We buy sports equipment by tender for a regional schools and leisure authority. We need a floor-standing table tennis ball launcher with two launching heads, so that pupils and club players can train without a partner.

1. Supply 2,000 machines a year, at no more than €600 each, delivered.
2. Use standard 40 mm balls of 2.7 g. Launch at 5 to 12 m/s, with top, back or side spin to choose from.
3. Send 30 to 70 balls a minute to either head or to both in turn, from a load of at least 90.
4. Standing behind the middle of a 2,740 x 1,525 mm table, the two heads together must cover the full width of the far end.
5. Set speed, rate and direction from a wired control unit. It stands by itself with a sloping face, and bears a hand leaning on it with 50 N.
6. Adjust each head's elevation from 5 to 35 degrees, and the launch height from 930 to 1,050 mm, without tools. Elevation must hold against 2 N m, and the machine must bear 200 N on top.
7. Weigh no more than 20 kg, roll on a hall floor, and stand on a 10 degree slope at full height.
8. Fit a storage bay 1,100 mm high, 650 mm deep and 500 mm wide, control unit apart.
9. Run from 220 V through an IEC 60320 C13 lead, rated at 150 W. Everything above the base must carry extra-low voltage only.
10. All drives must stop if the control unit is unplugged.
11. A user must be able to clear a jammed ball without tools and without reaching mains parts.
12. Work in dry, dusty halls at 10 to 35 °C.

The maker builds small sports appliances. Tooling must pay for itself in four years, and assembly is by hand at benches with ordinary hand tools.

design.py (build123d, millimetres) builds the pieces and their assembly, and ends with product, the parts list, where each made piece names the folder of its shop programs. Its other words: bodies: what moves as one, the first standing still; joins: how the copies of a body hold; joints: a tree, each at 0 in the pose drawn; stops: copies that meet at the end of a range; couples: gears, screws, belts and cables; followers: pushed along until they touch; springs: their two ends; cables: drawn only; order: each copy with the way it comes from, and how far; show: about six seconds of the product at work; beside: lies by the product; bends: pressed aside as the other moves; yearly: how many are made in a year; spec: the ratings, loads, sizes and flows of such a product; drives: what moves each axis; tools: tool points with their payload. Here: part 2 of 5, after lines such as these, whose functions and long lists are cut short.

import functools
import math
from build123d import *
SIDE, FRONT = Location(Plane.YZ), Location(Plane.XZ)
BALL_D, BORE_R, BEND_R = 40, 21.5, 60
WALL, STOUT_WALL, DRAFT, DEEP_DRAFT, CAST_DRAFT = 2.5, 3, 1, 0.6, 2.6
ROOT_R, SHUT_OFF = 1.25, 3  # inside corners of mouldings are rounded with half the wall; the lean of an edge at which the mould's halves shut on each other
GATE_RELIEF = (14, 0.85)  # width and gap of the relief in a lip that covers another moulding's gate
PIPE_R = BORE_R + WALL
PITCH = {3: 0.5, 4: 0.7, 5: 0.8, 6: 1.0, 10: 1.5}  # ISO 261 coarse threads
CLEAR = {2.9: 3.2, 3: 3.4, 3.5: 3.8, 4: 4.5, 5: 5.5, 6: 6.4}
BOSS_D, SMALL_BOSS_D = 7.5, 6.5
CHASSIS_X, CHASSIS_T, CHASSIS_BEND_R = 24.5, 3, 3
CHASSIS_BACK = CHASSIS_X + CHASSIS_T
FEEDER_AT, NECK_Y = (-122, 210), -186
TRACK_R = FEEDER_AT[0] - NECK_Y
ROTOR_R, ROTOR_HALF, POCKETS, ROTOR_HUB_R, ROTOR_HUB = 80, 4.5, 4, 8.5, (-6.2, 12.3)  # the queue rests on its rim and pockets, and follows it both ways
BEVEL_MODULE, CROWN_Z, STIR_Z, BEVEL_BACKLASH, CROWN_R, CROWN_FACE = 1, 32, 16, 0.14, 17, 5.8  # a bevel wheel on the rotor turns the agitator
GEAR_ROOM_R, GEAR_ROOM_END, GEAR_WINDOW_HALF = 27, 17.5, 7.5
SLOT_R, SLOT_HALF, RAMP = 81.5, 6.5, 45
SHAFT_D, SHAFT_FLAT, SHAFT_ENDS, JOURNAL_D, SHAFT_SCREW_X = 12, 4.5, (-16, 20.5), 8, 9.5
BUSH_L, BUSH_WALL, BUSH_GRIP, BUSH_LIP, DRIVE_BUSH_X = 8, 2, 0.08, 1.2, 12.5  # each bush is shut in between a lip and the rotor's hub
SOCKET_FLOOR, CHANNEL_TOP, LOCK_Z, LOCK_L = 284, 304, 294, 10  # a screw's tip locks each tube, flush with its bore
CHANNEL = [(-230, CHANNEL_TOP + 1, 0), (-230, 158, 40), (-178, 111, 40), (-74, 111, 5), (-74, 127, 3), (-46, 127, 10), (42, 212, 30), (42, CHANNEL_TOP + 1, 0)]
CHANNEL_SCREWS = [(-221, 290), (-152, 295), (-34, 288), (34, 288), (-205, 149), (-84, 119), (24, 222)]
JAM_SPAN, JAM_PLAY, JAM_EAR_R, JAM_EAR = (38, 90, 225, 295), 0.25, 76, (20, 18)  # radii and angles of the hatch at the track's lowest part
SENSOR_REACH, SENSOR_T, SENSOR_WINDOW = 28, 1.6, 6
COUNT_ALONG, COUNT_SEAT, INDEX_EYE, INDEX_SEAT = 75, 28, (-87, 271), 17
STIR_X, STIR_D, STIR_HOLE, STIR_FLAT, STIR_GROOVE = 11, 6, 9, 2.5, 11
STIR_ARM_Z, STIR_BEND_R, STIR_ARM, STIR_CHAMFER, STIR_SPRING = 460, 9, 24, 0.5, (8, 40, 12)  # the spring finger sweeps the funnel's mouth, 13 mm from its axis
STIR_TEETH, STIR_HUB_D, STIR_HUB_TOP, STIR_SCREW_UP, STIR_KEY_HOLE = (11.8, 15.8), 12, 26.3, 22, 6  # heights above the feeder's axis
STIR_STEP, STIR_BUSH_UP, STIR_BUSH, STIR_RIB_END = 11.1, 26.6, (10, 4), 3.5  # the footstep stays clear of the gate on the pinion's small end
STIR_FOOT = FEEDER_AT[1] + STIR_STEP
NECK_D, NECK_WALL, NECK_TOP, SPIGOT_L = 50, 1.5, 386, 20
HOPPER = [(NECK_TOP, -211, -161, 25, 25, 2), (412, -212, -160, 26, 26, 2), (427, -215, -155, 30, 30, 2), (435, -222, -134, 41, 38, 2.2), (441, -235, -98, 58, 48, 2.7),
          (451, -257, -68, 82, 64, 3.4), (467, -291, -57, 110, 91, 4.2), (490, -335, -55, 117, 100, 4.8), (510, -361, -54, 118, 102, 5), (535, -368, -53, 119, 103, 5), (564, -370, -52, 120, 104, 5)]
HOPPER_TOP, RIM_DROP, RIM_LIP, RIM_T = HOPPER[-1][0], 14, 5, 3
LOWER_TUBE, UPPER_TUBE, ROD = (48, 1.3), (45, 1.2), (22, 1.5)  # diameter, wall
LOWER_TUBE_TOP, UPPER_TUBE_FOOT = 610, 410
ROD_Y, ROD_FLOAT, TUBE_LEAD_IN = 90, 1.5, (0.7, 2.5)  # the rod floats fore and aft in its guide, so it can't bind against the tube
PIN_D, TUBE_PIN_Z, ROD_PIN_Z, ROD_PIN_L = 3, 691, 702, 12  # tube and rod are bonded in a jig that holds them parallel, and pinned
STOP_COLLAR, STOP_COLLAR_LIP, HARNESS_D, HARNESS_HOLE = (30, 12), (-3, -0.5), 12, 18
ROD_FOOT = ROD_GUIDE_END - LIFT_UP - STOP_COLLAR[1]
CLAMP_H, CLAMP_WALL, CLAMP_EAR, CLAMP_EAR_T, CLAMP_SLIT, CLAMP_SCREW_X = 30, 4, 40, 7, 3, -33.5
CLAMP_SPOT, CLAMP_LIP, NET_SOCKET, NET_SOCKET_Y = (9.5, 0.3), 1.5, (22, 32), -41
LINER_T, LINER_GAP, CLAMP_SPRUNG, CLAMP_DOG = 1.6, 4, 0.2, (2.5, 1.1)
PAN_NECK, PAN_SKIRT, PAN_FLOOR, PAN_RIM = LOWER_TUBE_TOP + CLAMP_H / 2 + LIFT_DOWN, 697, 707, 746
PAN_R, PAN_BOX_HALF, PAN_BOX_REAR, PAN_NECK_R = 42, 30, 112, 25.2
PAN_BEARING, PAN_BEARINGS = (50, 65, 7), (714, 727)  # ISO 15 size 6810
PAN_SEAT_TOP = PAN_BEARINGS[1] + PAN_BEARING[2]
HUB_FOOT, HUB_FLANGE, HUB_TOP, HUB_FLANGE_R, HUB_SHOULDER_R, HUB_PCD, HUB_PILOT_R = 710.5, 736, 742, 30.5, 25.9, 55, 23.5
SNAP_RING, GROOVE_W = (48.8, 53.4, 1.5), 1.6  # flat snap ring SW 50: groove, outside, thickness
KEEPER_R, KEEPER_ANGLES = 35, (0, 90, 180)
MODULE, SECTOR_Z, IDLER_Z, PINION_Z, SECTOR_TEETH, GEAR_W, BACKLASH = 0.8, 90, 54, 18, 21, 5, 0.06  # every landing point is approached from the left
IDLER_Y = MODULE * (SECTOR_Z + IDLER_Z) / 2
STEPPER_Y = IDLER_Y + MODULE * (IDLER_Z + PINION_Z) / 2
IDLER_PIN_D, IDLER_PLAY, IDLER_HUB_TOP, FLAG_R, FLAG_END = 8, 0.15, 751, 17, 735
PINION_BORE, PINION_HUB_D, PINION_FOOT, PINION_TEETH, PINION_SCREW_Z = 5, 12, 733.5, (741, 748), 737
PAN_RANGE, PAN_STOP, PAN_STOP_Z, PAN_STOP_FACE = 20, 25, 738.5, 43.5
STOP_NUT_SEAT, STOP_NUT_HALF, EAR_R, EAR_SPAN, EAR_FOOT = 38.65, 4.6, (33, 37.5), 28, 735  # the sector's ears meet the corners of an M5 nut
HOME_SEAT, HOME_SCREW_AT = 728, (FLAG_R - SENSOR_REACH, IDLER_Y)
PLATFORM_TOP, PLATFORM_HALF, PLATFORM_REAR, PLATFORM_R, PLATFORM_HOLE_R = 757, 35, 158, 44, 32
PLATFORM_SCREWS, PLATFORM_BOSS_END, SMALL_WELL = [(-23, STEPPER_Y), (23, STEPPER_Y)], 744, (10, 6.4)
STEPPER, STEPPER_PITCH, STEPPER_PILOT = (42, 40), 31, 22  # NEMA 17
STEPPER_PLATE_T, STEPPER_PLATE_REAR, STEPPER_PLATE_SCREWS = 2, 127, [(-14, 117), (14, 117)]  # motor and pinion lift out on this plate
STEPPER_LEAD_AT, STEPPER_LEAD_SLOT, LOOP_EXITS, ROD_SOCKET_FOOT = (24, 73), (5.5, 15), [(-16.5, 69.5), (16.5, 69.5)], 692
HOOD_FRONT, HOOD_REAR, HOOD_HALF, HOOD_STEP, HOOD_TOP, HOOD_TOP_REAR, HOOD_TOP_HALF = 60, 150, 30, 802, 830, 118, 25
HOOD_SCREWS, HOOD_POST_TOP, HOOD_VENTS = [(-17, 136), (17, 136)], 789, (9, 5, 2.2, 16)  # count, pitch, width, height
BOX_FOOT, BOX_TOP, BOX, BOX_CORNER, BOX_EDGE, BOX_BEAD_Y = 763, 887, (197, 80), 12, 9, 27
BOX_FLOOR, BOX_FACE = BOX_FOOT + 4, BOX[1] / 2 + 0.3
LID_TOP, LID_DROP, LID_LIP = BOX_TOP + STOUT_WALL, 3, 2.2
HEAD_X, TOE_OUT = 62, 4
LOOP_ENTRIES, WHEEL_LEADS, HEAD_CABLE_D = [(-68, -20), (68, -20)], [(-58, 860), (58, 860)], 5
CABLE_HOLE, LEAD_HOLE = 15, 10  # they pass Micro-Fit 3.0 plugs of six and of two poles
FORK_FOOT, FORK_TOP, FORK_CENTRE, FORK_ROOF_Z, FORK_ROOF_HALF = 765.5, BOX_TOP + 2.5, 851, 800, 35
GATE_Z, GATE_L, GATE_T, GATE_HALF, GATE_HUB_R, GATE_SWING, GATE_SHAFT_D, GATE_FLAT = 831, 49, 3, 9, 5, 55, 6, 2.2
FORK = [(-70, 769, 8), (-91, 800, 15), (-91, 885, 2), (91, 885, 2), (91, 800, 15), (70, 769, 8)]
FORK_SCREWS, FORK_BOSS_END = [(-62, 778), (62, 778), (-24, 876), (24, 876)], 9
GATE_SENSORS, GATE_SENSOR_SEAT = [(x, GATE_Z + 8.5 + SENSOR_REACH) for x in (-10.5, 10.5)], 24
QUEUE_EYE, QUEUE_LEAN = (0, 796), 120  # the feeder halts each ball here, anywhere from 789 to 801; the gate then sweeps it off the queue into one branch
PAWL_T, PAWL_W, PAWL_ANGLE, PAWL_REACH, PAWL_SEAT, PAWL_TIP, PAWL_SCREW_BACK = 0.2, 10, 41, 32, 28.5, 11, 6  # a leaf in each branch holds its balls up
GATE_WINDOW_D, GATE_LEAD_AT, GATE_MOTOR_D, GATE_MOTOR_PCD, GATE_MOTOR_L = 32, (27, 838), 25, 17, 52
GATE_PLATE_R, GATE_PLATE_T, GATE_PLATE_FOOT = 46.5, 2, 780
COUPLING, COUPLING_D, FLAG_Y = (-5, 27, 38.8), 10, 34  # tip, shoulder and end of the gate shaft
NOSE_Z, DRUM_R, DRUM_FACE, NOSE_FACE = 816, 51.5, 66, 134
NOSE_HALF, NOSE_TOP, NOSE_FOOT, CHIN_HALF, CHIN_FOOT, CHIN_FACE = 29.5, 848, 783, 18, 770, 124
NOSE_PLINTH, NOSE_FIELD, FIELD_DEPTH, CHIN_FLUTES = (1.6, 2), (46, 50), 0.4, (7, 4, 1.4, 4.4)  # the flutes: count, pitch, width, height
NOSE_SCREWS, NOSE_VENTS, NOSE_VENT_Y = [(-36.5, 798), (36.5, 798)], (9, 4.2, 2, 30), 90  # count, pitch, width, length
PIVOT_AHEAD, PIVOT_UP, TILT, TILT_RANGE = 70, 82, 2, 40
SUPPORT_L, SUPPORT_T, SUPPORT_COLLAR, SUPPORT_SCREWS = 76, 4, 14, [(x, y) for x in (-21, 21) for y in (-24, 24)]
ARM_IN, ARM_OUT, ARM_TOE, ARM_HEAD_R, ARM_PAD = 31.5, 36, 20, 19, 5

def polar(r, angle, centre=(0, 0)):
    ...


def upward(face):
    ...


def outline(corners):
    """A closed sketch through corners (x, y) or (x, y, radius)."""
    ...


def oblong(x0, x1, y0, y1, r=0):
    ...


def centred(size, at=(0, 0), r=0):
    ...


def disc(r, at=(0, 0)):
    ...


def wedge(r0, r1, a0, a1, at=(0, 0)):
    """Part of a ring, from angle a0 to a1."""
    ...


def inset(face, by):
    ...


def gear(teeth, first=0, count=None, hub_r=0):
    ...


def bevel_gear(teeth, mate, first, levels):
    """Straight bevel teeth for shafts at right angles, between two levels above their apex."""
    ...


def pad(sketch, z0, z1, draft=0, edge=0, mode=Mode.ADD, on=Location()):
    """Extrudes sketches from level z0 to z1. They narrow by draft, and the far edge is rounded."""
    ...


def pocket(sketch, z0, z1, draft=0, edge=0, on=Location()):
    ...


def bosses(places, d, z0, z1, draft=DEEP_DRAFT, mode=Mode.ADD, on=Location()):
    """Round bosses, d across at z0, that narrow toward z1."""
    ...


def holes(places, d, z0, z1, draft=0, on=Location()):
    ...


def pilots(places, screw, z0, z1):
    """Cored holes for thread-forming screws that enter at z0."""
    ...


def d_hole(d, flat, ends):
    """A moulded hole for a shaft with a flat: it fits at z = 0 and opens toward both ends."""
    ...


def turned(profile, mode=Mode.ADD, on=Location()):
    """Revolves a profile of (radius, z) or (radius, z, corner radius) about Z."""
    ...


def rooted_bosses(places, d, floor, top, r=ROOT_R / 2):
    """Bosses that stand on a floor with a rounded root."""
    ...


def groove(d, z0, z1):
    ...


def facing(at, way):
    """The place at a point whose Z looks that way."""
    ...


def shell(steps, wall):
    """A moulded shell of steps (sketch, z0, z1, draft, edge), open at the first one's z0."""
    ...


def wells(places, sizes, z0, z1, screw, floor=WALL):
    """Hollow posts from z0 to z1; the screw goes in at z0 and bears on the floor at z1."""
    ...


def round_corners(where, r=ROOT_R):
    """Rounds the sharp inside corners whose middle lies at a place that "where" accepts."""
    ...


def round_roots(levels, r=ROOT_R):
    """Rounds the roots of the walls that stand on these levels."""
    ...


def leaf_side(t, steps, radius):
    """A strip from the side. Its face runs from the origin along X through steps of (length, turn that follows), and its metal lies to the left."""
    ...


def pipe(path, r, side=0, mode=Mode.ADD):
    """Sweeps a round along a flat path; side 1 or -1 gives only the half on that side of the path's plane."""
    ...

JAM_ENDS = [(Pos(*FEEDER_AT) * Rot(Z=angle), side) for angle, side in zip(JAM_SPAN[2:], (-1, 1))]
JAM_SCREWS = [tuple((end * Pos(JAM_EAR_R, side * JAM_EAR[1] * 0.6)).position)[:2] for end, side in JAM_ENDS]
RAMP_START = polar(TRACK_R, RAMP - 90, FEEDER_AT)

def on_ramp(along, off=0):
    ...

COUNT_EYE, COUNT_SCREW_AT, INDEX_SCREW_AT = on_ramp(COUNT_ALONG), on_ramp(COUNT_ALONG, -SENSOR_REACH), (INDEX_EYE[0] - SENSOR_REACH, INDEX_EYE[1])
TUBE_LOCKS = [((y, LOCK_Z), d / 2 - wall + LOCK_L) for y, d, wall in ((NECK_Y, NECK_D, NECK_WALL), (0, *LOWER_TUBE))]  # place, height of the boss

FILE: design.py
def ball_track():
    """Down from the neck, under the rotor, up the ramp and into the column."""
    ramp_end = on_ramp((-BEND_R * (1 - math.sin(math.radians(RAMP))) - RAMP_START[0]) / math.cos(math.radians(RAMP)))
    centre = polar(BEND_R, RAMP + 90, ramp_end)
    return Wire([Edge.make_line((NECK_Y, SOCKET_FLOOR), (NECK_Y, FEEDER_AT[1])), Edge.make_three_point_arc((NECK_Y, FEEDER_AT[1]), polar(TRACK_R, -90, FEEDER_AT), RAMP_START), Edge.make_line(RAMP_START, ramp_end),
                 Edge.make_three_point_arc(ramp_end, polar(BEND_R, -RAMP / 2, centre), (0, centre[1])), Edge.make_line((0, centre[1]), (0, SOCKET_FLOOR))])


def mouth(y, out, side):
    """The drafted end face of a half pipe that opens toward +Y (out = 1) or -Y."""
    return Plane((0, y, 0), z_dir=(0, out, side * math.tan(math.radians(SHUT_OFF))))


def over_axle(half, low, high):
    """An oblong on the agitator's axis, between two heights above the feeder's."""
    return oblong(-half, half, low, high).moved(Pos(*FEEDER_AT))


def hatch_room(play=0):
    """The wedge that the jam hatch fills; it widens toward the chassis."""
    inner, outer, *angles = JAM_SPAN
    lean = CHASSIS_BACK * math.tan(math.radians(SHUT_OFF))
    with BuildPart(mode=Mode.PRIVATE) as room:
        pad(inset(wedge(inner - lean, outer + lean, *angles, FEEDER_AT), play), CHASSIS_BACK + 1, -1, SHUT_OFF)
    return room.part


def rotor_room(side):
    with BuildPart(mode=Mode.PRIVATE) as room:
        pad(disc(SLOT_R, FEEDER_AT), -side, side * SLOT_HALF, 3, ROOT_R)
    return room.part


def channel_half(side, posts=(), ribs=()):
    """What both halves have: flange, half pipe, tube sockets and the rotor's slot; posts are (places, diameter, height), and ribs rise to the chassis's back."""
    sockets = [(SIDE.inverse() * Pos(0, y, 0), r) for y, r in ((NECK_Y, NECK_D / 2 + 0.05), (0, LOWER_TUBE[0] / 2 - 0.04))]
    with BuildPart() as half:
        for on, r in sockets:
            turned([(0, SOCKET_FLOOR - 9), (PIPE_R - 0.5, SOCKET_FLOOR - 9), (r + WALL, SOCKET_FLOOR - WALL), (r + WALL, CHANNEL_TOP + 1), (0, CHANNEL_TOP + 1)], on=on)
        split(bisect_by=Plane.XY, keep=Keep.TOP if side > 0 else Keep.BOTTOM)
        pad(outline(CHANNEL), 0, side * WALL)
        pipe(ball_track(), PIPE_R, side)
        bosses([FEEDER_AT], 2 * (SLOT_R + WALL), side, side * (SLOT_HALF + WALL), 3)
        round_roots([side * WALL, side * (SLOT_HALF + WALL)])
        if side > 0:
            bosses([FEEDER_AT], 2 * (GEAR_ROOM_R + WALL), SLOT_HALF + 1, GEAR_ROOM_END + WALL, 2)
            pad(over_axle(STIR_GROOVE / 2 + WALL + 0.2, GEAR_ROOM_R - 4, CHANNEL_TOP + 1 - FEEDER_AT[1]), 1, GEAR_ROOM_END + WALL, DRAFT)
            round_roots([SLOT_HALF + WALL])
        for rib in ribs:
            pad(rib, 1, CHASSIS_BACK, DEEP_DRAFT)
        for places, d, height in posts:
            bosses(places, d, side, side * height)
        split(bisect_by=mouth(CHANNEL_TOP, 1, side), keep=Keep.BOTTOM)
        pipe(ball_track(), BORE_R, mode=Mode.SUBTRACT)
        for on, r in sockets:
            turned([(0, SOCKET_FLOOR - 5), (BORE_R - 0.3, SOCKET_FLOOR - 5), (r - 1.5, SOCKET_FLOOR), (r, SOCKET_FLOOR), (r, CHANNEL_TOP + 1), (0, CHANNEL_TOP + 1)], Mode.SUBTRACT, on)
        add(rotor_room(side), mode=Mode.SUBTRACT)
    return half.part


def make_motor_side_channel(drilled=True):
    bush_d, bush_end, bush_top = SHAFT_D + 2 * BUSH_WALL, DRIVE_BUSH_X + BUSH_L, STIR_BUSH_UP + STIR_BUSH[1]
    with BuildPart() as channel:
        add(channel_half(1))
        rooted_bosses(CHANNEL_SCREWS, 9.5, WALL, CHASSIS_X)
        holes([FEEDER_AT], 2 * GEAR_ROOM_R, SLOT_HALF - 1, GEAR_ROOM_END, 2)
        pocket(over_axle(STIR_GROOVE / 2 + 0.2, 0, CHANNEL_TOP + 2 - FEEDER_AT[1]), -1, GEAR_ROOM_END, DRAFT)
        bosses([FEEDER_AT], bush_d + 5, GEAR_ROOM_END + 1, DRIVE_BUSH_X)
        bosses([FEEDER_AT], bush_d + 5, GEAR_ROOM_END + 1, bush_end + BUSH_LIP)
        round_roots([GEAR_ROOM_END, GEAR_ROOM_END + WALL])
        pad(over_axle(4, ROTOR_HUB_R + 0.5, STIR_STEP + 1), GEAR_ROOM_END + 1, STIR_X - STIR_D / 2, DEEP_DRAFT)  # the agitator's footstep
        pad(over_axle(GEAR_WINDOW_HALF + 0.4, STIR_BUSH_UP - 1, bush_top + 0.15), GEAR_ROOM_END + 1, STIR_RIB_END, DEEP_DRAFT)
        pocket(over_axle(GEAR_WINDOW_HALF + 0.8, STIR_STEP - 0.15, STIR_BUSH_UP + 0.1), 0, CHASSIS_X, DEEP_DRAFT)
        holes([FEEDER_AT], bush_d - BUSH_GRIP, DRIVE_BUSH_X - 1, bush_end)
        holes([FEEDER_AT], SHAFT_D + 1.4, bush_end, CHASSIS_X)
        holes(CHANNEL_SCREWS, CLEAR[4] + 0.5, 0, CHASSIS_X, DEEP_DRAFT)
        add(hatch_room(), mode=Mode.SUBTRACT)
        if drilled:
            holes([(0, 0)], STIR_BUSH[0] - BUSH_GRIP, 0, STIR_BUSH[1] + 2, on=facing((FEEDER_AT[0], FEEDER_AT[1] + STIR_BUSH_UP - 1, STIR_X), (0, 1, 0)))
    return channel.part


def make_jam_hatch():
    """The piece of the track that comes out through the chassis, so that a dented ball can be taken from the rotor."""
    def across(side, less, inward, outward, r=0):
        return oblong(JAM_EAR_R - JAM_EAR[0] / 2 + less, JAM_EAR_R + JAM_EAR[0] / 2 - less, *sorted((-side * (inward - less), side * outward)), r)
    with BuildPart() as hatch:
        add(channel_half(1, ribs=[across(side, 0, STOUT_WALL, 2).moved(end) for end, side in JAM_ENDS]))
        add(hatch_room(JAM_PLAY), mode=Mode.INTERSECT)
        pad([across(side, 0.5, STOUT_WALL, JAM_EAR[1], 1).moved(end) for end, side in JAM_ENDS], CHASSIS_BACK, CHASSIS_BACK + WALL, DRAFT)
        holes(JAM_SCREWS, CLEAR[4], CHASSIS_BACK, CHASSIS_BACK + WALL)
    return hatch.part


def make_sensor_side_channel(drilled=True):
    bush_d, bush_end = JOURNAL_D + 2 * BUSH_WALL, -SLOT_HALF - BUSH_L
    with BuildPart() as channel:
        add(channel_half(-1, [([COUNT_SCREW_AT], BOSS_D + 1, COUNT_SEAT), ([INDEX_SCREW_AT], BOSS_D, INDEX_SEAT), *(([at], 9.5, height) for at, height in TUBE_LOCKS)]))
        rooted_bosses([FEEDER_AT], bush_d + 5, -SLOT_HALF - WALL, bush_end - BUSH_LIP, ROOT_R)
        holes([FEEDER_AT], bush_d - BUSH_GRIP, 1 - SLOT_HALF, bush_end)
        holes([FEEDER_AT], JOURNAL_D + 1.4, bush_end, bush_end - BUSH_LIP)
        for at, height in TUBE_LOCKS:
            holes([at], 4 if drilled else 4 - PITCH[4], -height, -BORE_R)
        holes(CHANNEL_SCREWS, CLEAR[4], 0, -WALL)
        holes(CHANNEL_SCREWS, 9, -PIPE_R - 6, -WALL, 2)
        for screw, eye, height in ((COUNT_SCREW_AT, COUNT_EYE, COUNT_SEAT), (INDEX_SCREW_AT, INDEX_EYE, INDEX_SEAT)):
            pilots([screw], 2.9, -height, -SLOT_HALF - 2)
            holes([eye], SENSOR_WINDOW, -height, -1)
    return channel.part


def rotor_outline():
    with BuildSketch() as star:
        Circle(ROTOR_R)
        with PolarLocations(TRACK_R + 20, POCKETS):
            SlotCenterToCenter(40, 2 * BORE_R, mode=Mode.SUBTRACT)
        fillet([v for v in star.vertices() if abs(math.hypot(v.X, v.Y) - ROTOR_R) < 1e-3], 5)
    return star.sketch.face()


def make_rotor():
    star, web = rotor_outline(), STOUT_WALL / 2
    with BuildPart() as crown:
        add(bevel_gear(CROWN_Z, STIR_Z, 90, (STIR_X - CROWN_FACE, STIR_X - web + 0.5)).moved(Pos(Z=STIR_X) * Rot(X=180)))
        bosses([(0, 0)], 2 * CROWN_R, 0, STIR_X, 2, Mode.INTERSECT)
    with BuildPart() as rotor:
        for side in (-1, 1):
            pad(star, 0, side * ROTOR_HALF, DRAFT)
        for side in (-1, 1):
            pocket(inset(star, WALL), side * ROTOR_HALF, side * web)
        add(crown.part)
        turned([(ROTOR_HUB_R - 1, -web), (CROWN_R - 1.5, -web), (ROTOR_HUB_R + 1.2, CROWN_FACE - STOUT_WALL), (ROTOR_HUB_R - 1, CROWN_FACE - STOUT_WALL)], Mode.SUBTRACT)
        for end in ROTOR_HUB:
            bosses([(0, 0)], 2 * ROTOR_HUB_R, CROWN_FACE - STOUT_WALL, end)
        d_hole(SHAFT_D, SHAFT_FLAT, ROTOR_HUB)
    return rotor.part


SHAFT_SHOULDER, SHAFT_FLAT_END, SHAFT_BORE, SHAFT_BORE_FOOT = ROTOR_HUB[0] - 0.2, ROTOR_HUB[1] + 0.1, 6, 4.5
SHAFT_PROFILE = [(JOURNAL_D / 2 - 0.52, SHAFT_ENDS[0]), (JOURNAL_D / 2 - 0.02, SHAFT_ENDS[0] + 0.5), (JOURNAL_D / 2 - 0.02, SHAFT_SHOULDER), (SHAFT_D / 2 - 0.52, SHAFT_SHOULDER), (SHAFT_D / 2 - 0.02, SHAFT_SHOULDER + 0.5),
                 (SHAFT_D / 2 - 0.02, SHAFT_ENDS[1] - 0.5), (SHAFT_D / 2 - 0.52, SHAFT_ENDS[1])]


def drilled_point(d, z, way=-1):
    """The bottom of a drilled hole in a turned profile."""
    return [(d / 2, z), (0, z + way * 0.3 * d)]


def make_feeder_shaft():
    with BuildPart() as shaft:
        turned([(0, SHAFT_ENDS[0]), *SHAFT_PROFILE, (SHAFT_BORE / 2, SHAFT_ENDS[1]), *drilled_point(SHAFT_BORE, SHAFT_BORE_FOOT)])
        pocket(oblong(SHAFT_FLAT, SHAFT_D, -SHAFT_D, SHAFT_D), SHAFT_SHOULDER, SHAFT_FLAT_END)
        holes([(0, 0)], 4, 0, SHAFT_D, on=facing((0, 0, SHAFT_SCREW_X), (-1, 0, 0)))
    return shaft.part


STIR_L, STIR_FLAT_L = STIR_ARM_Z - STIR_FOOT, STIR_HUB_TOP - STIR_STEP + 0.2


def make_agitator_rod():
    with BuildPart() as rod:
        with BuildLine() as path:
            FilletPolyline((0, 0), (0, STIR_L), (-STIR_ARM, STIR_L), radius=STIR_BEND_R)
        pipe(path.wire(), STIR_D / 2)
        chamfer(rod.faces().filter_by(GeomType.PLANE).edges(), STIR_CHAMFER)
        pocket(oblong(-STIR_D, STIR_D, -1, STIR_FLAT_L), STIR_FLAT, STIR_D)
    return rod.part


def make_agitator_pinion(drilled=True):
    """Drawn from the large end of its teeth."""
    small, large = STIR_TEETH
    with BuildPart() as pinion:
        add(bevel_gear(STIR_Z, CROWN_Z, 180 / STIR_Z, STIR_TEETH).moved(Pos(Z=-large)))
        bosses([(0, 0)], STIR_HUB_D, 0, STIR_HUB_TOP - large)
        d_hole(STIR_D, STIR_FLAT, (small - large, STIR_HUB_TOP - large))
        if drilled:
            holes([(0, 0)], 3, 0, STIR_HUB_D, on=facing((0, 0, STIR_SCREW_UP - large), (1, 0, 0)))
    return pinion.part


# ---------------------------------------------------------------- hopper
def hopper_row(z):
    """The hopper's sizes at any height, on curves through its rows that never overshoot them."""
    z = min(max(z, NECK_TOP), HOPPER_TOP)
    k = min(sum(row[0] <= z for row in HOPPER) - 1, len(HOPPER) - 2)
    rates = [[(v - u) / (b[0] - a[0]) for u, v in zip(a, b)] for a, b in zip(HOPPER, HOPPER[1:])]
    slopes = [rates[0], *([2 * p * q / (p + q) if p * q > 0 else 0 for p, q in zip(a, b)] for a, b in zip(rates, rates[1:])), rates[-1]]
    h = HOPPER[k + 1][0] - HOPPER[k][0]
    t = (z - HOPPER[k][0]) / h
    return [(1 + 2 * t) * (1 - t) ** 2 * a + t * (1 - t) ** 2 * h * p + t * t * (3 - 2 * t) * b + t * t * (t - 1) * h * q for a, b, p, q in zip(HOPPER[k], HOPPER[k + 1], slopes[k], slopes[k + 1])][1:]


def hopper_section(z, front, rear, wide, narrow, full, points=48):
    """A rounded outline that narrows toward the front."""
    swell = lambda v: math.copysign(abs(v) ** (2 / full), v)
    turns = [(swell(math.sin(t)), swell(math.cos(t))) for t in (k * math.pi / 600 for k in range(1201))]
    fine = [Vector(u * (wide + narrow + v * (wide - narrow)) / 2, (rear + front + v * (rear - front)) / 2, z) for u, v in turns]
    run = [0]
    for a, b in zip(fine, fine[1:]):
        run.append(run[-1] + (b - a).length)
    spots, i = [], 0
    for k in range(points):
        while run[i + 1] < run[-1] * k / points:
            i += 1
        spots.append(fine[i] + (fine[i + 1] - fine[i]) * ((run[-1] * k / points - run[i]) / (run[i + 1] - run[i])))
    return Edge.make_spline(spots, periodic=True, parameters=list(range(points + 1)))


@functools.cache
def hopper_body(wall=0.0, sections=40):
    """The bowl's outside, or with wall the room that lies so far inside it."""
    def row(z):
        near = [(hopper_row(z + wall * math.sin(a)), wall * math.cos(a)) for a in (k * math.pi / 24 for k in range(-12, 13))]
        return [max(r[0] + d for r, d in near), *(min(r[i] - d for r, d in near) for i in (1, 2, 3)), hopper_row(z - wall / 2)[4]]
    levels = [NECK_TOP + k / 2 for k in range(2 * (HOPPER_TOP - NECK_TOP) + 1)]
    rows, run = [hopper_row(z - wall / 2) for z in levels], [0]
    for a, b in zip(rows, rows[1:]):
        run.append(run[-1] + math.hypot(0.5, max(abs(u - v) for u, v in zip(a[:4], b[:4]))))
    shares = [(k / sections + (1 - math.cos(math.pi * k / sections)) / 2) / 2 for k in range(sections + 1)]
    heights = [min(zip(run, levels), key=lambda r: abs(r[0] - run[-1] * share))[1] for share in shares]
    past = [-1] + [0] * (sections - 1) + [1] if wall else [0] * (sections + 1)
    return Solid.make_loft([Wire([hopper_section(z + more, *row(z))]) for z, more in zip(heights, past)])


def make_hopper():
    seat, neck = NECK_D / 2 - NECK_WALL, Pos(0, NECK_Y)
    with BuildPart() as hopper:
        add(hopper_body())
        add(hopper_body(WALL), mode=Mode.SUBTRACT)
        turned([(BORE_R - 0.2, NECK_TOP - SPIGOT_L), (seat - 0.24, NECK_TOP - SPIGOT_L), (seat - 0.05, NECK_TOP), (seat - 0.05, NECK_TOP + 8), (BORE_R, NECK_TOP + 1)], on=neck)
        holes([(STIR_X, FEEDER_AT[0])], STIR_HOLE, NECK_TOP + 30, STIR_ARM_Z)
    return hopper.part


def make_hopper_rim():
    front, rear, wide, narrow, full = HOPPER[-1][1:]
    low, high = HOPPER_TOP - RIM_DROP, HOPPER_TOP + RIM_T
    profile = [(GATE_RELIEF[1] + 0.25, low), (RIM_T + 0.6, low), (RIM_T + 0.3, high - 2.5), (RIM_T - 0.5, high - 0.8), (RIM_T - 2, high), (-WALL - 1, high), (-WALL - 2.5, high - 0.8), (-WALL - 3.3, high - 2.5),
               (-WALL - 3.5, HOPPER_TOP - RIM_LIP), (-WALL - 1, HOPPER_TOP - RIM_LIP), (-WALL - 0.45, HOPPER_TOP), (GATE_RELIEF[1], HOPPER_TOP)]  # outward from the bowl's edge, height
    edges = [hopper_section(z, front - d, rear + d, wide + d, narrow + d, full) for d, z in profile]
    with BuildPart() as rim:
        add(Solid(Shell([Face.make_surface_from_curves(a, b) for a, b in zip(edges, edges[1:] + edges[:1])])).fix())
    return rim.part


# ---------------------------------------------------------------- column
def tube(d, wall, length):
    with BuildPart() as piece:
        with BuildSketch():
            Circle(d / 2)
            Circle(d / 2 - wall, mode=Mode.SUBTRACT)
        extrude(amount=length)
    return piece.part


LOWER_TUBE_L, UPPER_TUBE_L, ROD_TOP, CLAMP_LOCK_Z = LOWER_TUBE_TOP - SOCKET_FLOOR, PAN_FLOOR - UPPER_TUBE_FOOT, PAN_FLOOR + 4, -CLAMP_H / 4


def locked_tube(d, wall, length):
    with BuildPart() as piece:
        add(tube(d, wall, length))
        holes([(0, LOCK_Z - SOCKET_FLOOR)], CLEAR[4], 0, -d, on=SIDE)
    return piece.part


def make_neck():
    return locked_tube(NECK_D, NECK_WALL, NECK_TOP - SOCKET_FLOOR)


def make_lower_tube():
    with BuildPart() as piece:
        add(locked_tube(*LOWER_TUBE, LOWER_TUBE_L))
        holes([(0, LOWER_TUBE_L + CLAMP_LOCK_Z)], CLAMP_DOG[0] + 0.1, 0, LOWER_TUBE[0], on=SIDE)
    return piece.part


UPPER_BORE_R = UPPER_TUBE[0] / 2 - UPPER_TUBE[1]
TUBE_MOUTH = [(UPPER_BORE_R + TUBE_LEAD_IN[0], 0), (UPPER_BORE_R, TUBE_LEAD_IN[1])]  # leads the rising balls in


def make_upper_tube():
    with BuildPart() as piece:
        add(tube(*UPPER_TUBE, UPPER_TUBE_L))
        turned([(0, 0), *TUBE_MOUTH, (0, TUBE_LEAD_IN[1])], Mode.SUBTRACT)
        holes([(0, TUBE_PIN_Z - UPPER_TUBE_FOOT)], PIN_D, 0, UPPER_TUBE[0], on=SIDE)
    return piece.part


def make_rear_rod():
    with BuildPart() as rod:
        add(tube(*ROD, ROD_TOP - ROD_FOOT))
        holes([(0, ROD_PIN_Z - ROD_FOOT)], PIN_D, 0, -ROD[0], on=FRONT)
    return rod.part


STOP_COLLAR_BORE = [(ROD[0] / 2 + 0.55, STOP_COLLAR[1]), (ROD[0] / 2 + 0.05, STOP_COLLAR[1] - 0.5), (ROD[0] / 2 + 0.05, STOP_COLLAR_LIP[1]), *((HARNESS_HOLE / 2, z) for z in STOP_COLLAR_LIP[::-1])]


def make_stop_collar():
    """It ends the lift under the deck; its lip holds the harness's grommet."""
    with BuildPart() as collar:
        turned([(STOP_COLLAR[0] / 2, STOP_COLLAR_LIP[0]), (STOP_COLLAR[0] / 2, STOP_COLLAR[1]), *STOP_COLLAR_BORE])
        holes([(0, STOP_COLLAR[1] / 2)], 4, 0, -STOP_COLLAR[0], on=SIDE)
    return collar.part


CLAMP_BORES, CLAMP_EAR_FACE = (LOWER_TUBE[0] + 0.2, UPPER_TUBE[0] + 2 * LINER_T - CLAMP_SPRUNG), CLAMP_SLIT / 2 + CLAMP_EAR_T
CLAMP_LIP_Z, CLAMP_CORE, CLAMP_CORE_DRAFT = CLAMP_H / 2 - CLAMP_LIP, CLAMP_BORES[1] - 0.3, SHUT_OFF
LINER_H, LINER_R = CLAMP_LIP_Z - 0.2, CLAMP_BORES[1] / 2 - LINER_T
LINER_SPAN = 360 - math.degrees(LINER_GAP / LINER_R)


def make_clamp_liner():
    with BuildPart() as liner:
        pad(wedge(LINER_R, LINER_R + LINER_T, -LINER_SPAN / 2, LINER_SPAN / 2), 0, LINER_H)
    return liner.part


def make_tube_clamp(machined=True):
    """A slit collar that is pegged on the lower tube with play, and closes on the upper tube's liner alone; its eye takes the net's bracket."""
    eye, r = (NET_SOCKET[0] - 7, NET_SOCKET[1] - 8), LOWER_TUBE[0] / 2
    with BuildPart() as clamp:
        for side in (-1, 1):
            bosses([(0, 0)], 2 * (r + CLAMP_WALL), 0, side * CLAMP_H / 2, CAST_DRAFT / 2)
            pad(oblong(-CLAMP_EAR, 2 - r, -CLAMP_EAR_FACE, CLAMP_EAR_FACE, 2), 0, side * CLAMP_H / 2, CAST_DRAFT / 2)
            pad(centred(NET_SOCKET, (0, NET_SOCKET_Y), 5), 0, side * CLAMP_H / 2, CAST_DRAFT / 2)  # drafted both ways from the parting
        for side in (-1, 1):
            pocket(centred(eye, (0, NET_SOCKET_Y), 3), side * CLAMP_H / 2, 0, CAST_DRAFT)
            pocket(oblong(-CLAMP_EAR - 3, 5 - r, -CLAMP_SLIT / 2 - 0.3, CLAMP_SLIT / 2 + 0.3), side * CLAMP_H / 2, 0, CAST_DRAFT)
        holes([(0, 0)], CLAMP_CORE, -CLAMP_H / 2, CLAMP_LIP_Z, CLAMP_CORE_DRAFT)
        holes([(0, 0)], UPPER_TUBE[0] + 1.2, CLAMP_H / 2, CLAMP_LIP_Z, CAST_DRAFT)
        if machined:
            for bore, end in zip(CLAMP_BORES, (0, CLAMP_LIP_Z)):
                holes([(0, 0)], bore, -CLAMP_H / 2, end)
            holes([(0, CLAMP_LOCK_Z)], 4, 0, 2 * r, on=SIDE)
            holes([(CLAMP_SCREW_X, 0)], CLEAR[5], 0, CLAMP_EAR_FACE + 1, on=FRONT)
            holes([(CLAMP_SCREW_X, 0)], 5, 0, -CLAMP_EAR_FACE - 1, on=FRONT)
            holes([(CLAMP_SCREW_X, 0)], CLAMP_SPOT[0], CLAMP_EAR_FACE - CLAMP_SPOT[1], CLAMP_EAR_FACE + 3, on=FRONT)
    return clamp.part


# ---------------------------------------------------------------- pan unit
HUB_SCREWS = [polar(HUB_PCD / 2, 45 + 90 * k) for k in range(4)]
KEEPERS = [polar(KEEPER_R, a) for a in KEEPER_ANGLES]
STEPPER_SCREWS = [(x * STEPPER_PITCH / 2, STEPPER_Y + y * STEPPER_PITCH / 2) for x in (-1, 1) for y in (-1, 1)]


def keyhole(r, half, rear, corner):
    """A round with a tail toward the rear."""
    with BuildSketch() as plan:
        Circle(r)
        add(oblong(-half, half, 0, rear, corner))
        fillet([v for v in plan.vertices() if abs(abs(v.X) - half) < 1e-6 and 0 < v.Y < r], 4)
    return plan.sketch.face()

def make_pan_housing(machined=True):
    plan, floor, seat = keyhole(PAN_R, PAN_BOX_HALF, PAN_BOX_REAR, 6), PAN_FLOOR + STOUT_WALL, PAN_BEARING[1]
    with BuildPart() as housing:
        pad(plan, PAN_RIM, PAN_SKIRT, DEEP_DRAFT)
        pad(outline([(-7.5, PAN_RIM), (-7.3, PAN_STOP_Z - 7.3, 7.2), (7.3, PAN_STOP_Z - 7.3, 7.2), (7.5, PAN_RIM)]), PAN_R - WALL, PAN_STOP_FACE + 1, on=FRONT)
        split(bisect_by=Plane((0, -PAN_STOP_FACE, PAN_STOP_Z + 4), z_dir=(0, 1, math.tan(math.radians(DEEP_DRAFT)))))
        pocket(inset(plan, WALL), PAN_RIM, floor, DEEP_DRAFT)
        pocket(inset(plan, STOUT_WALL), PAN_SKIRT, PAN_FLOOR, DRAFT)
        bosses([(0, 0)], 2 * PAN_NECK_R + 0.5, PAN_FLOOR + 1, PAN_NECK)
        bosses([(0, 0)], seat + 2 * STOUT_WALL + 0.4, floor - 1, PAN_SEAT_TOP)
        bosses([(0, ROD_Y)], ROD[0] + 5.5, PAN_FLOOR + 1, ROD_SOCKET_FOOT)
        bosses([(0, ROD_Y)], ROD[0] + 5.5, PAN_FLOOR + 1, ROD_TOP + WALL)
        bosses([HOME_SCREW_AT], BOSS_D - 0.5, floor - 1, HOME_SEAT)
        round_roots([PAN_FLOOR, floor])
        for angle in KEEPER_ANGLES:
            pad(oblong(seat / 2 + 1, PAN_R - 1.5, -3.6, 3.6, 1), floor - 1, PAN_SEAT_TOP, DEEP_DRAFT, on=Rot(Z=angle))
        pad(oblong(-6, 6, 1.5 - PAN_R, 0.25 - STOP_NUT_SEAT), floor - 1, PAN_RIM, DEEP_DRAFT)
        wells(PLATFORM_SCREWS, SMALL_WELL, PAN_FLOOR + 1, PLATFORM_BOSS_END, 2.9)
        holes([(0, 0)], UPPER_TUBE[0] + 0.45, PAN_NECK, PAN_FLOOR, 0.51)
        holes([(0, 0)], 2 * BORE_R, PAN_FLOOR - 1, floor + 1)
        pocket(disc(seat / 2 - 2), PAN_BEARINGS[0] + 1, floor, DRAFT, ROOT_R)
        holes([(0, 0)], seat if machined else seat - 0.2, PAN_SEAT_TOP, PAN_BEARINGS[0], 0 if machined else DEEP_DRAFT)
        holes([(0, ROD_Y)], ROD[0] + 0.4, ROD_SOCKET_FOOT, ROD_TOP, 0.51)
        holes([(0, ROD_Y)], ROD[0] - 2 * ROD[1], ROD_TOP - 1, ROD_TOP + WALL)
        pilots(KEEPERS, 2.9, PAN_SEAT_TOP, floor + 1)
        pilots([HOME_SCREW_AT], 2.9, HOME_SEAT, floor)
        holes(LOOP_EXITS, CABLE_HOLE, floor, PAN_FLOOR)
        if machined:
            holes([(0, PAN_STOP_Z)], CLEAR[5], PAN_R - 5, PAN_STOP_FACE + 1, on=FRONT)
            holes([(0, TUBE_PIN_Z)], PIN_D, 0, PAN_NECK_R + 1, on=SIDE)
            holes([(0, ROD_PIN_Z)], PIN_D, -ROD_Y, -PAN_BOX_REAR, on=FRONT)
    return housing.part


HUB_R, HUB_GROOVE = PAN_BEARING[0] / 2 + 0.004, PAN_BEARINGS[0] - GROOVE_W
HUB_PROFILE = [(HUB_R - 0.5, HUB_FOOT), (HUB_R, HUB_FOOT + 0.5), (HUB_R, PAN_SEAT_TOP), (HUB_SHOULDER_R, PAN_SEAT_TOP), (HUB_SHOULDER_R, HUB_FLANGE), (HUB_FLANGE_R, HUB_FLANGE), (HUB_FLANGE_R, HUB_TOP)]
HUB_BORE = [(HUB_PILOT_R, HUB_TOP), (HUB_PILOT_R, HUB_TOP - 2.2), (BORE_R, HUB_TOP - 2.2), (BORE_R, HUB_FOOT + 0.5), (BORE_R + 0.5, HUB_FOOT)]


def make_pan_hub():
    with BuildPart() as hub:
        turned(HUB_PROFILE + HUB_BORE)
        groove(SNAP_RING[0], HUB_GROOVE, PAN_BEARINGS[0])
        holes(HUB_SCREWS, 3, HUB_TOP, HUB_FLANGE)
    return hub.part


SPACER = (PAN_BEARING[1] - 0.1, PAN_BEARING[1] - 4, PAN_BEARINGS[1] - PAN_BEARINGS[0] - PAN_BEARING[2])


def make_bearing_spacer():
    return tube(SPACER[0], (SPACER[0] - SPACER[1]) / 2, SPACER[2])


def sector_ear(side, inner):
    """One ear as it stands at its stop."""
    with BuildSketch() as ear:
        add(wedge(inner, EAR_R[1], *sorted((-90, side * EAR_SPAN - 90))))
        Rectangle(2 * STOP_NUT_HALF, 2 * PAN_R, mode=Mode.SUBTRACT)
    return ear.sketch


def make_pan_sector():
    drum = HUB_FLANGE_R + 0.8
    with BuildPart() as sector:
        bosses([(0, 0)], 2 * drum, HUB_TOP, BOX_FOOT)
        pad(gear(SECTOR_Z, 90 - (SECTOR_TEETH // 2) * 360 / SECTOR_Z, SECTOR_TEETH, drum - 1), HUB_TOP, HUB_TOP + GEAR_W)
        pocket([wedge(PIPE_R + 0.2, drum - WALL, 90 * k - 37, 90 * k + 37) for k in range(4)], BOX_FOOT, HUB_TOP + STOUT_WALL, DEEP_DRAFT)
        for side in (-1, 1):
            pad(sector_ear(side, drum - 2), HUB_TOP, HUB_TOP + GEAR_W, DEEP_DRAFT, on=Rot(Z=side * PAN_STOP))
            pad(sector_ear(side, EAR_R[0]), HUB_TOP, EAR_FOOT, DEEP_DRAFT, on=Rot(Z=side * PAN_STOP))
        bosses([(0, 0)], 2 * HUB_PILOT_R - 0.3, HUB_TOP, HUB_TOP - 2)
        bosses([(0, 0)], 2 * PIPE_R, BOX_FOOT, FORK_FOOT - 0.2)
        holes([(0, 0)], 2 * BORE_R + 0.3, HUB_TOP - 2, FORK_FOOT, DEEP_DRAFT)
        holes(HUB_SCREWS, CLEAR[3] + 0.3, BOX_FOOT, HUB_TOP - 3, 0.51)
    return sector.part


def make_idler():
    with BuildPart() as idler:
        pad(gear(IDLER_Z, 90 + 180 / IDLER_Z), HUB_TOP, HUB_TOP + GEAR_W)
        turned([(IDLER_PIN_D / 2 + WALL, HUB_TOP + WALL), (MODULE * IDLER_Z / 2 - 3.8, HUB_TOP + WALL), (MODULE * IDLER_Z / 2 - 3.6, HUB_TOP + GEAR_W), (IDLER_PIN_D / 2 + WALL, HUB_TOP + GEAR_W)], Mode.SUBTRACT)
        bosses([(0, 0)], IDLER_PIN_D + 2 * WALL + 0.2, HUB_TOP + 1, IDLER_HUB_TOP, DRAFT)
        pad(centred((6, WALL), (FLAG_R, 0)), HUB_TOP, FLAG_END, DRAFT)
        holes([(0, 0)], IDLER_PIN_D + 0.15 + IDLER_PLAY, IDLER_HUB_TOP, HUB_TOP, DEEP_DRAFT)  # tapers as its pin does
    return idler.part


def make_pinion():
    with BuildPart() as pinion:
        pad(gear(PINION_Z, -90), *PINION_TEETH)
        bosses([(0, 0)], PINION_HUB_D, PINION_TEETH[0], PINION_FOOT, 0)
        holes([(0, 0)], PINION_BORE, PINION_FOOT, PINION_TEETH[1])
        holes([(0, 0)], 3, 0, PINION_HUB_D, on=facing((0, 0, PINION_SCREW_Z), (1, 0, 0)))
    return pinion.part


def make_platform():
    under = PLATFORM_TOP - STOUT_WALL
    with BuildPart() as platform:
        shell([(keyhole(PLATFORM_R, PLATFORM_HALF, PLATFORM_REAR, 6), PAN_RIM, PLATFORM_TOP, DRAFT, 1.5)], STOUT_WALL)
        pad([oblong(x - 1, x + 1, PAN_R - 8, PAN_BOX_REAR - 6) for x in (1.2 - PAN_BOX_HALF, PAN_BOX_HALF - 1.2)] + [oblong(-24, 24, PAN_BOX_REAR - 2.2, PAN_BOX_REAR - 0.2)], under + 1, PAN_RIM, DEEP_DRAFT)
        bosses(PLATFORM_SCREWS, SMALL_BOSS_D, under + 1, PLATFORM_BOSS_END)
        bosses(STEPPER_PLATE_SCREWS, SMALL_BOSS_D, under + 1, PAN_RIM + 1)
        bosses([(0, IDLER_Y)], IDLER_PIN_D + 3, under + 1, IDLER_HUB_TOP + 0.2)
        bosses([(0, IDLER_Y)], IDLER_PIN_D + 0.15, IDLER_HUB_TOP + 0.2, HUB_TOP - 0.2)
        wells(HOOD_SCREWS, SMALL_WELL, under + 1, HOOD_POST_TOP, 2.9)
        pilots(PLATFORM_SCREWS, 2.9, PLATFORM_BOSS_END, under)
        pilots(STEPPER_PLATE_SCREWS, 2.9, PLATFORM_TOP, PAN_RIM + 1)
        pilots([(0, IDLER_Y)], 3.5, HUB_TOP - 0.2, under + 0.8)
        for places, d in (([(0, 0)], 2 * PLATFORM_HOLE_R), ([(0, STEPPER_Y)], STEPPER_PILOT + 0.1), (STEPPER_SCREWS, 5.8)):
            holes(places, d, under, PLATFORM_TOP)
        pocket(centred(STEPPER_LEAD_SLOT, STEPPER_LEAD_AT, 1), under, PLATFORM_TOP)
    return platform.part


def make_stepper_plate():
    """The heads of the motor's screws locate it in the platform."""
    half = STEPPER[0] / 2
    with BuildPart() as plate:
        pad(oblong(-half, half, STEPPER_Y - half, STEPPER_PLATE_REAR, 3), 0, STEPPER_PLATE_T)
        for places, d in (([(0, STEPPER_Y)], STEPPER_PILOT + 0.2), (STEPPER_SCREWS, CLEAR[2.9]), (STEPPER_PLATE_SCREWS, CLEAR[3])):
            holes(places, d, 0, STEPPER_PLATE_T)
    return plate.part


def hood_vents():
    count, pitch, width, height = HOOD_VENTS
    with BuildSketch() as vents:
        with Locations(((HOOD_FRONT + 4 + HOOD_TOP_REAR) / 2, (HOOD_STEP + HOOD_TOP) / 2)), GridLocations(pitch, 0, count, 1):
            SlotOverall(height, width, rotation=90)
    return vents.sketch.faces()


def make_drive_hood():
    with BuildPart() as hood:
        shell([(oblong(-HOOD_HALF, HOOD_HALF, HOOD_FRONT, HOOD_REAR, 5), PLATFORM_TOP, HOOD_STEP, DRAFT, 2),
               (oblong(-HOOD_TOP_HALF, HOOD_TOP_HALF, HOOD_FRONT + 4, HOOD_TOP_REAR, 5), HOOD_STEP - 1, HOOD_TOP, DRAFT, 2)], WALL)
        bosses(HOOD_SCREWS, SMALL_BOSS_D + 0.3, HOOD_STEP - 1, HOOD_POST_TOP)
        pilots(HOOD_SCREWS, 2.9, HOOD_POST_TOP, HOOD_STEP - 2)
        pocket(hood_vents(), -HOOD_HALF, HOOD_HALF, on=SIDE)
    return hood.part


# ---------------------------------------------------------------- head box and distributor
FEET = [Pos(side * HEAD_X, 0, LID_TOP) * Rot(Z=side * TOE_OUT) for side in (-1, 1)]
SUPPORT_POINTS = [tuple((foot * Pos(*at)).position)[:2] for foot in FEET for at in SUPPORT_SCREWS]
PILLARS, LID_SCREWS = ([p for p in SUPPORT_POINTS if (abs(p[0]) > HEAD_X) == outer] for outer in (True, False))
GATE_MOTOR_SCREWS = [(side * GATE_MOTOR_PCD / 2, GATE_Z) for side in (-1, 1)]
BOX_FRONT_HOLES = [([(0, GATE_Z)], GATE_WINDOW_D), (NOSE_SCREWS, CLEAR[3.5]), (WHEEL_LEADS, LEAD_HOLE), ([GATE_LEAD_AT], LEAD_HOLE + 4)]
QUEUE_SCREW_AT = polar(SENSOR_REACH, QUEUE_LEAN, QUEUE_EYE)


def box_inside(z):
    """How far the inner face of the head box's front wall stands from the middle at that height."""
    return BOX[1] / 2 - WALL - (BOX_TOP - z) * math.tan(math.radians(DEEP_DRAFT))


def gate_plate_outline(more=0):
    with BuildSketch() as plate:
        with Locations((0, NOSE_Z)):
            Circle(GATE_PLATE_R + more)
        add(oblong(-DRUM_R, DRUM_R, BOX_FOOT - 10, GATE_PLATE_FOOT - more), mode=Mode.SUBTRACT)
    return plate.sketch.face()


def make_head_box():
    plan, lean = centred(BOX, r=BOX_CORNER), math.tan(math.radians(DEEP_DRAFT))
    with BuildPart() as box:
        pad(plan, BOX_TOP, BOX_FOOT, DEEP_DRAFT, BOX_EDGE)
        pad(gate_plate_outline(), BOX[1] / 2 - 2, BOX_FACE, on=FRONT)
        for side in (-1, 1):
            down = Pos(side * BOX[0] / 2, 0, BOX_TOP) * Rot(Y=side * DEEP_DRAFT)
            holes([(side * 0.2, 0)], 1.4, 1, BOX_FOOT - BOX_TOP, on=down)
            holes([(side * 0.5, y) for y in (-BOX_BEAD_Y, BOX_BEAD_Y)], 2.2, 1, BOX_FOOT - BOX_TOP, on=down)
        pocket(inset(plan, WALL), BOX_TOP, BOX_FLOOR, DEEP_DRAFT, BOX_EDGE - WALL)
        for places, d in (([(0, 0)], 2 * PIPE_R + 0.3), (HUB_SCREWS, CLEAR[3]), (PILLARS, CLEAR[4]), (LOOP_ENTRIES, CABLE_HOLE)):
            holes(places, d, BOX_FOOT - 1, BOX_FLOOR + 1)
        for places, d in BOX_FRONT_HOLES:
            holes(places, d, BOX_FACE + 1, BOX[1] / 2 - 6, on=FRONT)
    return box.part


def make_lid():
    with BuildPart() as lid:
        pad(centred((BOX[0] + 2 * LID_LIP, BOX[1] + 2 * LID_LIP), r=BOX_CORNER + LID_LIP), BOX_TOP - LID_DROP, LID_TOP, DRAFT, 1.2)
        pocket(centred((BOX[0] + 0.3, BOX[1] + 0.3), r=BOX_CORNER + 0.15), BOX_TOP - LID_DROP, BOX_TOP, DRAFT)
        pocket(centred((GATE_RELIEF[0], 2 * GATE_RELIEF[1]), (0, BOX[1] / 2), 0.5), BOX_TOP - LID_DROP, BOX_TOP, DRAFT)
        holes([(-HEAD_X, 0), (HEAD_X, 0)], 2 * PIPE_R + 0.4, BOX_TOP, LID_TOP)
        holes(SUPPORT_POINTS, CLEAR[4], BOX_TOP, LID_TOP)
    return lid.part


def fork_track():
    """A U from one head to the other; the column feeds its lowest point."""
    left, low, right = (polar(HEAD_X, a, (0, FORK_CENTRE)) for a in (180, 270, 0))
    return Wire([Edge.make_line((-HEAD_X, FORK_TOP), left), Edge.make_three_point_arc(left, low, right), Edge.make_line(right, (HEAD_X, FORK_TOP))])


def gate_room(more=0):
    """The room that the gate swings in; its flanks are the gate's stops."""
    apex = (GATE_T / 2 + 0.1 + more) / math.sin(math.radians(GATE_SWING))
    with BuildSketch() as room:
        add(wedge(apex, apex + GATE_L + 1 + more, -90 - GATE_SWING, GATE_SWING - 90, (0, GATE_Z + apex)))
        add(disc(GATE_HUB_R + 0.5 + more, (0, GATE_Z)))
    return room.sketch.face()


FORK_MOUTHS = [(FORK_FOOT + 0.02, -1), (FORK_TOP - 0.02, 1)]


def fork_pipes(r, side):
    """The U, the trunk and the raised roof over it, on one side of the parting."""
    with BuildPart() as pipes:
        turned([(0, FORK_FOOT), (r, FORK_FOOT), (r - 0.6, FORK_ROOF_Z), (0, FORK_ROOF_Z)], on=FRONT.inverse())
        bosses([(0, 0)], 2 * r - 0.6, -FORK_ROOF_HALF, FORK_ROOF_HALF, 0, on=facing((0, FORK_ROOF_Z, 0), (1, 0, 0)))
        split(bisect_by=Plane.XY, keep=Keep.TOP if side > 0 else Keep.BOTTOM)
        pipe(fork_track(), r, side)
    return pipes.part


def fork_half(side, posts=()):
    """What both halves of the fork have; posts are (places, diameter, height)."""
    with BuildPart() as half:
        add(fork_pipes(PIPE_R, side))
        for y, out in FORK_MOUTHS:
            split(bisect_by=mouth(y, out, side), keep=Keep.BOTTOM)
        pad(outline(FORK), 0, side * WALL)
        pad(gate_room(WALL), side, side * (GATE_HALF + 0.5 + WALL), DRAFT)
        round_roots([side * WALL, side * (GATE_HALF + 0.5 + WALL)])
        for places, d, height in posts:
            rooted_bosses(places, d, side * WALL, side * height)
        add(fork_pipes(BORE_R, side), mode=Mode.SUBTRACT)
        pocket(gate_room(), 0, side * (GATE_HALF + 0.5), DEEP_DRAFT)
        holes([(0, GATE_Z)], 2 * GATE_HUB_R + 0.2, side, side * PIPE_R)
    return half.part


def make_front_fork():
    with BuildPart() as fork:
        add(fork_half(1, [(NOSE_SCREWS, BOSS_D + 0.6, box_inside(NOSE_SCREWS[0][1]) - 0.05), (GATE_SENSORS, SMALL_BOSS_D + 0.5, GATE_SENSOR_SEAT), (FORK_SCREWS, SMALL_BOSS_D, FORK_BOSS_END)]))
        pilots(NOSE_SCREWS, 3.5, box_inside(NOSE_SCREWS[0][1]), PIPE_R + 0.5)
        pilots(GATE_SENSORS, 2.9, GATE_SENSOR_SEAT, 6)
        pilots(FORK_SCREWS, 2.9, 0, FORK_BOSS_END)
    return fork.part


# Each pawl's frame stands at its root, with X toward its tip.
PAWL_ROOT = polar(-PAWL_REACH, PAWL_ANGLE, polar(HEAD_X, PAWL_ANGLE - 90, (0, FORK_CENTRE)))
PAWLS = [Pos(side * PAWL_ROOT[0], PAWL_ROOT[1]) * Rot(Z=90 - side * (90 - PAWL_ANGLE)) for side in (-1, 1)]
PAWL_SCREWS = [tuple((pawl * Pos(-PAWL_SCREW_BACK, 0)).position)[:2] for pawl in PAWLS]
PAWL_SLOTS = [oblong(2, PAWL_REACH + 6, -PAWL_W / 2 - 0.7, PAWL_W / 2 + 0.7, 1).moved(pawl) for pawl in PAWLS]
PAWL_TURN, PAWL_L = round(math.degrees(math.atan2(PAWL_SEAT - PAWL_TIP, PAWL_REACH))), round(math.hypot(PAWL_SEAT - PAWL_TIP, PAWL_REACH))
LEAF_BEND_R, PAWL_LEAD, PAWL_SLOT_END = 1, 0.1, GATE_HALF + WALL + 1


def make_rear_fork():
    with BuildPart() as fork:
        add(fork_half(-1, [([QUEUE_SCREW_AT], BOSS_D + 1, COUNT_SEAT), (PAWL_SCREWS, BOSS_D, PAWL_SEAT)]))
        holes(FORK_SCREWS, CLEAR[2.9], 0, -WALL)
        pilots([QUEUE_SCREW_AT], 2.9, -COUNT_SEAT, -GATE_HALF - 2 * WALL)
        pilots(PAWL_SCREWS, 2.9, -PAWL_SEAT, -BORE_R)
        holes([QUEUE_EYE], SENSOR_WINDOW, -COUNT_SEAT, -1)
        pocket(PAWL_SLOTS, -PAWL_SEAT, -PAWL_SLOT_END, DRAFT)
    return fork.part


def pawl_foot():
    """What lies flat under the pawls' two screws."""
    (a, b), (c, d) = ([tuple((pawl * Pos(0, side * PAWL_W / 2)).position)[:2] for side in (1, -1)] for pawl in PAWLS)
    heel = polar(-2 * PAWL_SCREW_BACK, PAWL_ANGLE, d)
    with BuildSketch() as foot:
        add(outline([b, a, (-heel[0], heel[1]), heel, d, c]))
        with Locations(*PAWL_SCREWS):
            Circle(CLEAR[2.9] / 2, mode=Mode.SUBTRACT)
    return foot.sketch.face()


def make_pawl_spring():
    with BuildPart() as spring:
        pad(pawl_foot(), 0, PAWL_T)
        for pawl in PAWLS:
            pad(leaf_side(PAWL_T, [(PAWL_LEAD, PAWL_TURN), (PAWL_L, 0)], LEAF_BEND_R), -PAWL_W / 2, PAWL_W / 2, on=pawl * FRONT)
    return spring.part


def make_gate():
    with BuildPart() as gate:
        for side in (-1, 1):
            pad(oblong(-GATE_T / 2, GATE_T / 2, -GATE_L, 0, 1.2), 0, side * GATE_HALF, DEEP_DRAFT)
            bosses([(0, 0)], 2 * GATE_HUB_R + 0.1, 0, side * (GATE_HALF + 3))
        d_hole(GATE_SHAFT_D, GATE_FLAT, (-GATE_HALF - 3, GATE_HALF + 3))
    return gate.part


COUPLING_BORE, COUPLING_BORE_FOOT, GATE_FLAT_END = 4, 29, GATE_HALF + 3.5
COUPLING_PROFILE = [(GATE_SHAFT_D / 2 - 0.6, COUPLING[0]), (GATE_SHAFT_D / 2, COUPLING[0] + 0.6), (GATE_SHAFT_D / 2, COUPLING[1]), (COUPLING_D / 2, COUPLING[1]), (COUPLING_D / 2, COUPLING[2])]


def make_gate_shaft():
    with BuildPart() as shaft:
        turned([(0, COUPLING[0]), *COUPLING_PROFILE, (COUPLING_BORE / 2, COUPLING[2]), *drilled_point(COUPLING_BORE, COUPLING_BORE_FOOT)])
        pocket(oblong(GATE_FLAT, GATE_SHAFT_D, -GATE_SHAFT_D, GATE_SHAFT_D), COUPLING[0], GATE_FLAT_END)
        holes([(0, 0)], 3, 0, COUPLING_D, on=facing((0, 0, FLAG_Y), (0, 1, 0)))
    return shaft.part


def make_gate_plate():
    with BuildPart() as plate:
        pad(gate_plate_outline(), 0, GATE_PLATE_T)
        for places, d in (([(0, GATE_Z)], 7.2), (GATE_MOTOR_SCREWS, CLEAR[3]), (NOSE_SCREWS, CLEAR[3.5]), ([GATE_LEAD_AT], LEAD_HOLE)):
            holes(places, d, 0, GATE_PLATE_T)
    return plate.part


def nose_vents():
    count, pitch, width, length = NOSE_VENTS
    with BuildSketch() as vents:
        with Locations(((NOSE_TOP + NOSE_FOOT) / 2, NOSE_VENT_Y)), GridLocations(pitch, 0, count, 1):
            SlotOverall(length, width, rotation=90)
    return vents.sketch.faces()


def make_front_cover():
    nose, (count, pitch, width, height) = oblong(-NOSE_HALF, NOSE_HALF, NOSE_FOOT, NOSE_TOP, 6), CHIN_FLUTES
    with BuildPart() as cover:
        pad(inset(nose, -NOSE_PLINTH[0]), DRUM_FACE - 1, DRUM_FACE + NOSE_PLINTH[1], DRAFT, 1)
        shell([(disc(DRUM_R, (0, NOSE_Z)), BOX_FACE, DRUM_FACE, 2, 2.8), (nose, DRUM_FACE - 1, NOSE_FACE, DRAFT, 3.2),
               (oblong(-CHIN_HALF, CHIN_HALF, CHIN_FOOT + 3, NOSE_FOOT + 12, 5), DRUM_FACE - 1, CHIN_FACE, DRAFT, 2)], WALL)
        round_corners(lambda at: abs(at.X) < CHIN_HALF and at.Y > NOSE_FOOT and DRUM_FACE + NOSE_PLINTH[1] + 1 < at.Z < CHIN_FACE + 0.1)
        wells(NOSE_SCREWS, (10.4, 7.2), DRUM_FACE - 1, BOX_FACE + GATE_PLATE_T, 3.5)
        round_roots([DRUM_FACE - WALL], ROOT_R / 2)
        pocket(nose_vents(), -NOSE_HALF - 1, NOSE_HALF + 1, on=SIDE)
        pocket(centred(NOSE_FIELD, (0, (NOSE_FOOT + NOSE_TOP) / 2), 2), NOSE_FACE, NOSE_FACE - FIELD_DEPTH)
        pocket([centred((width, height), (pitch * (k - count // 2), NOSE_FOOT - 3.5), 0.5) for k in range(count)], CHIN_FACE, CHIN_FACE - FIELD_DEPTH)
    return cover.part


# ---------------------------------------------------------------- heads
PIVOT = (-PIVOT_AHEAD, PIVOT_UP)
ARM_FACE = [(ARM_IN + (z - PIVOT_UP + ARM_PAD) * math.tan(math.radians(DEEP_DRAFT)), z) for z in (SUPPORT_T, PIVOT_UP + 2 * ARM_HEAD_R)]


def arm_outline():
    """From a wide foot, two tangents lean forward to the round head."""
    heel, toe = (SUPPORT_L / 2, SUPPORT_T), (-ARM_TOE, SUPPORT_T)
    touch = lambda p, side: math.degrees(math.atan2(p[1] - PIVOT[1], p[0] - PIVOT[0]) + side * math.acos(ARM_HEAD_R / math.dist(p, PIVOT)))
    head = [polar(ARM_HEAD_R, a, PIVOT) for a in (touch(heel, 1), 140, touch(toe, -1))]
    return upward(Face(Wire([*Wire.make_polygon([head[2], toe, (toe[0], 0), (heel[0], 0), heel, head[0]], close=False).edges(), Edge.make_three_point_arc(*head)])))
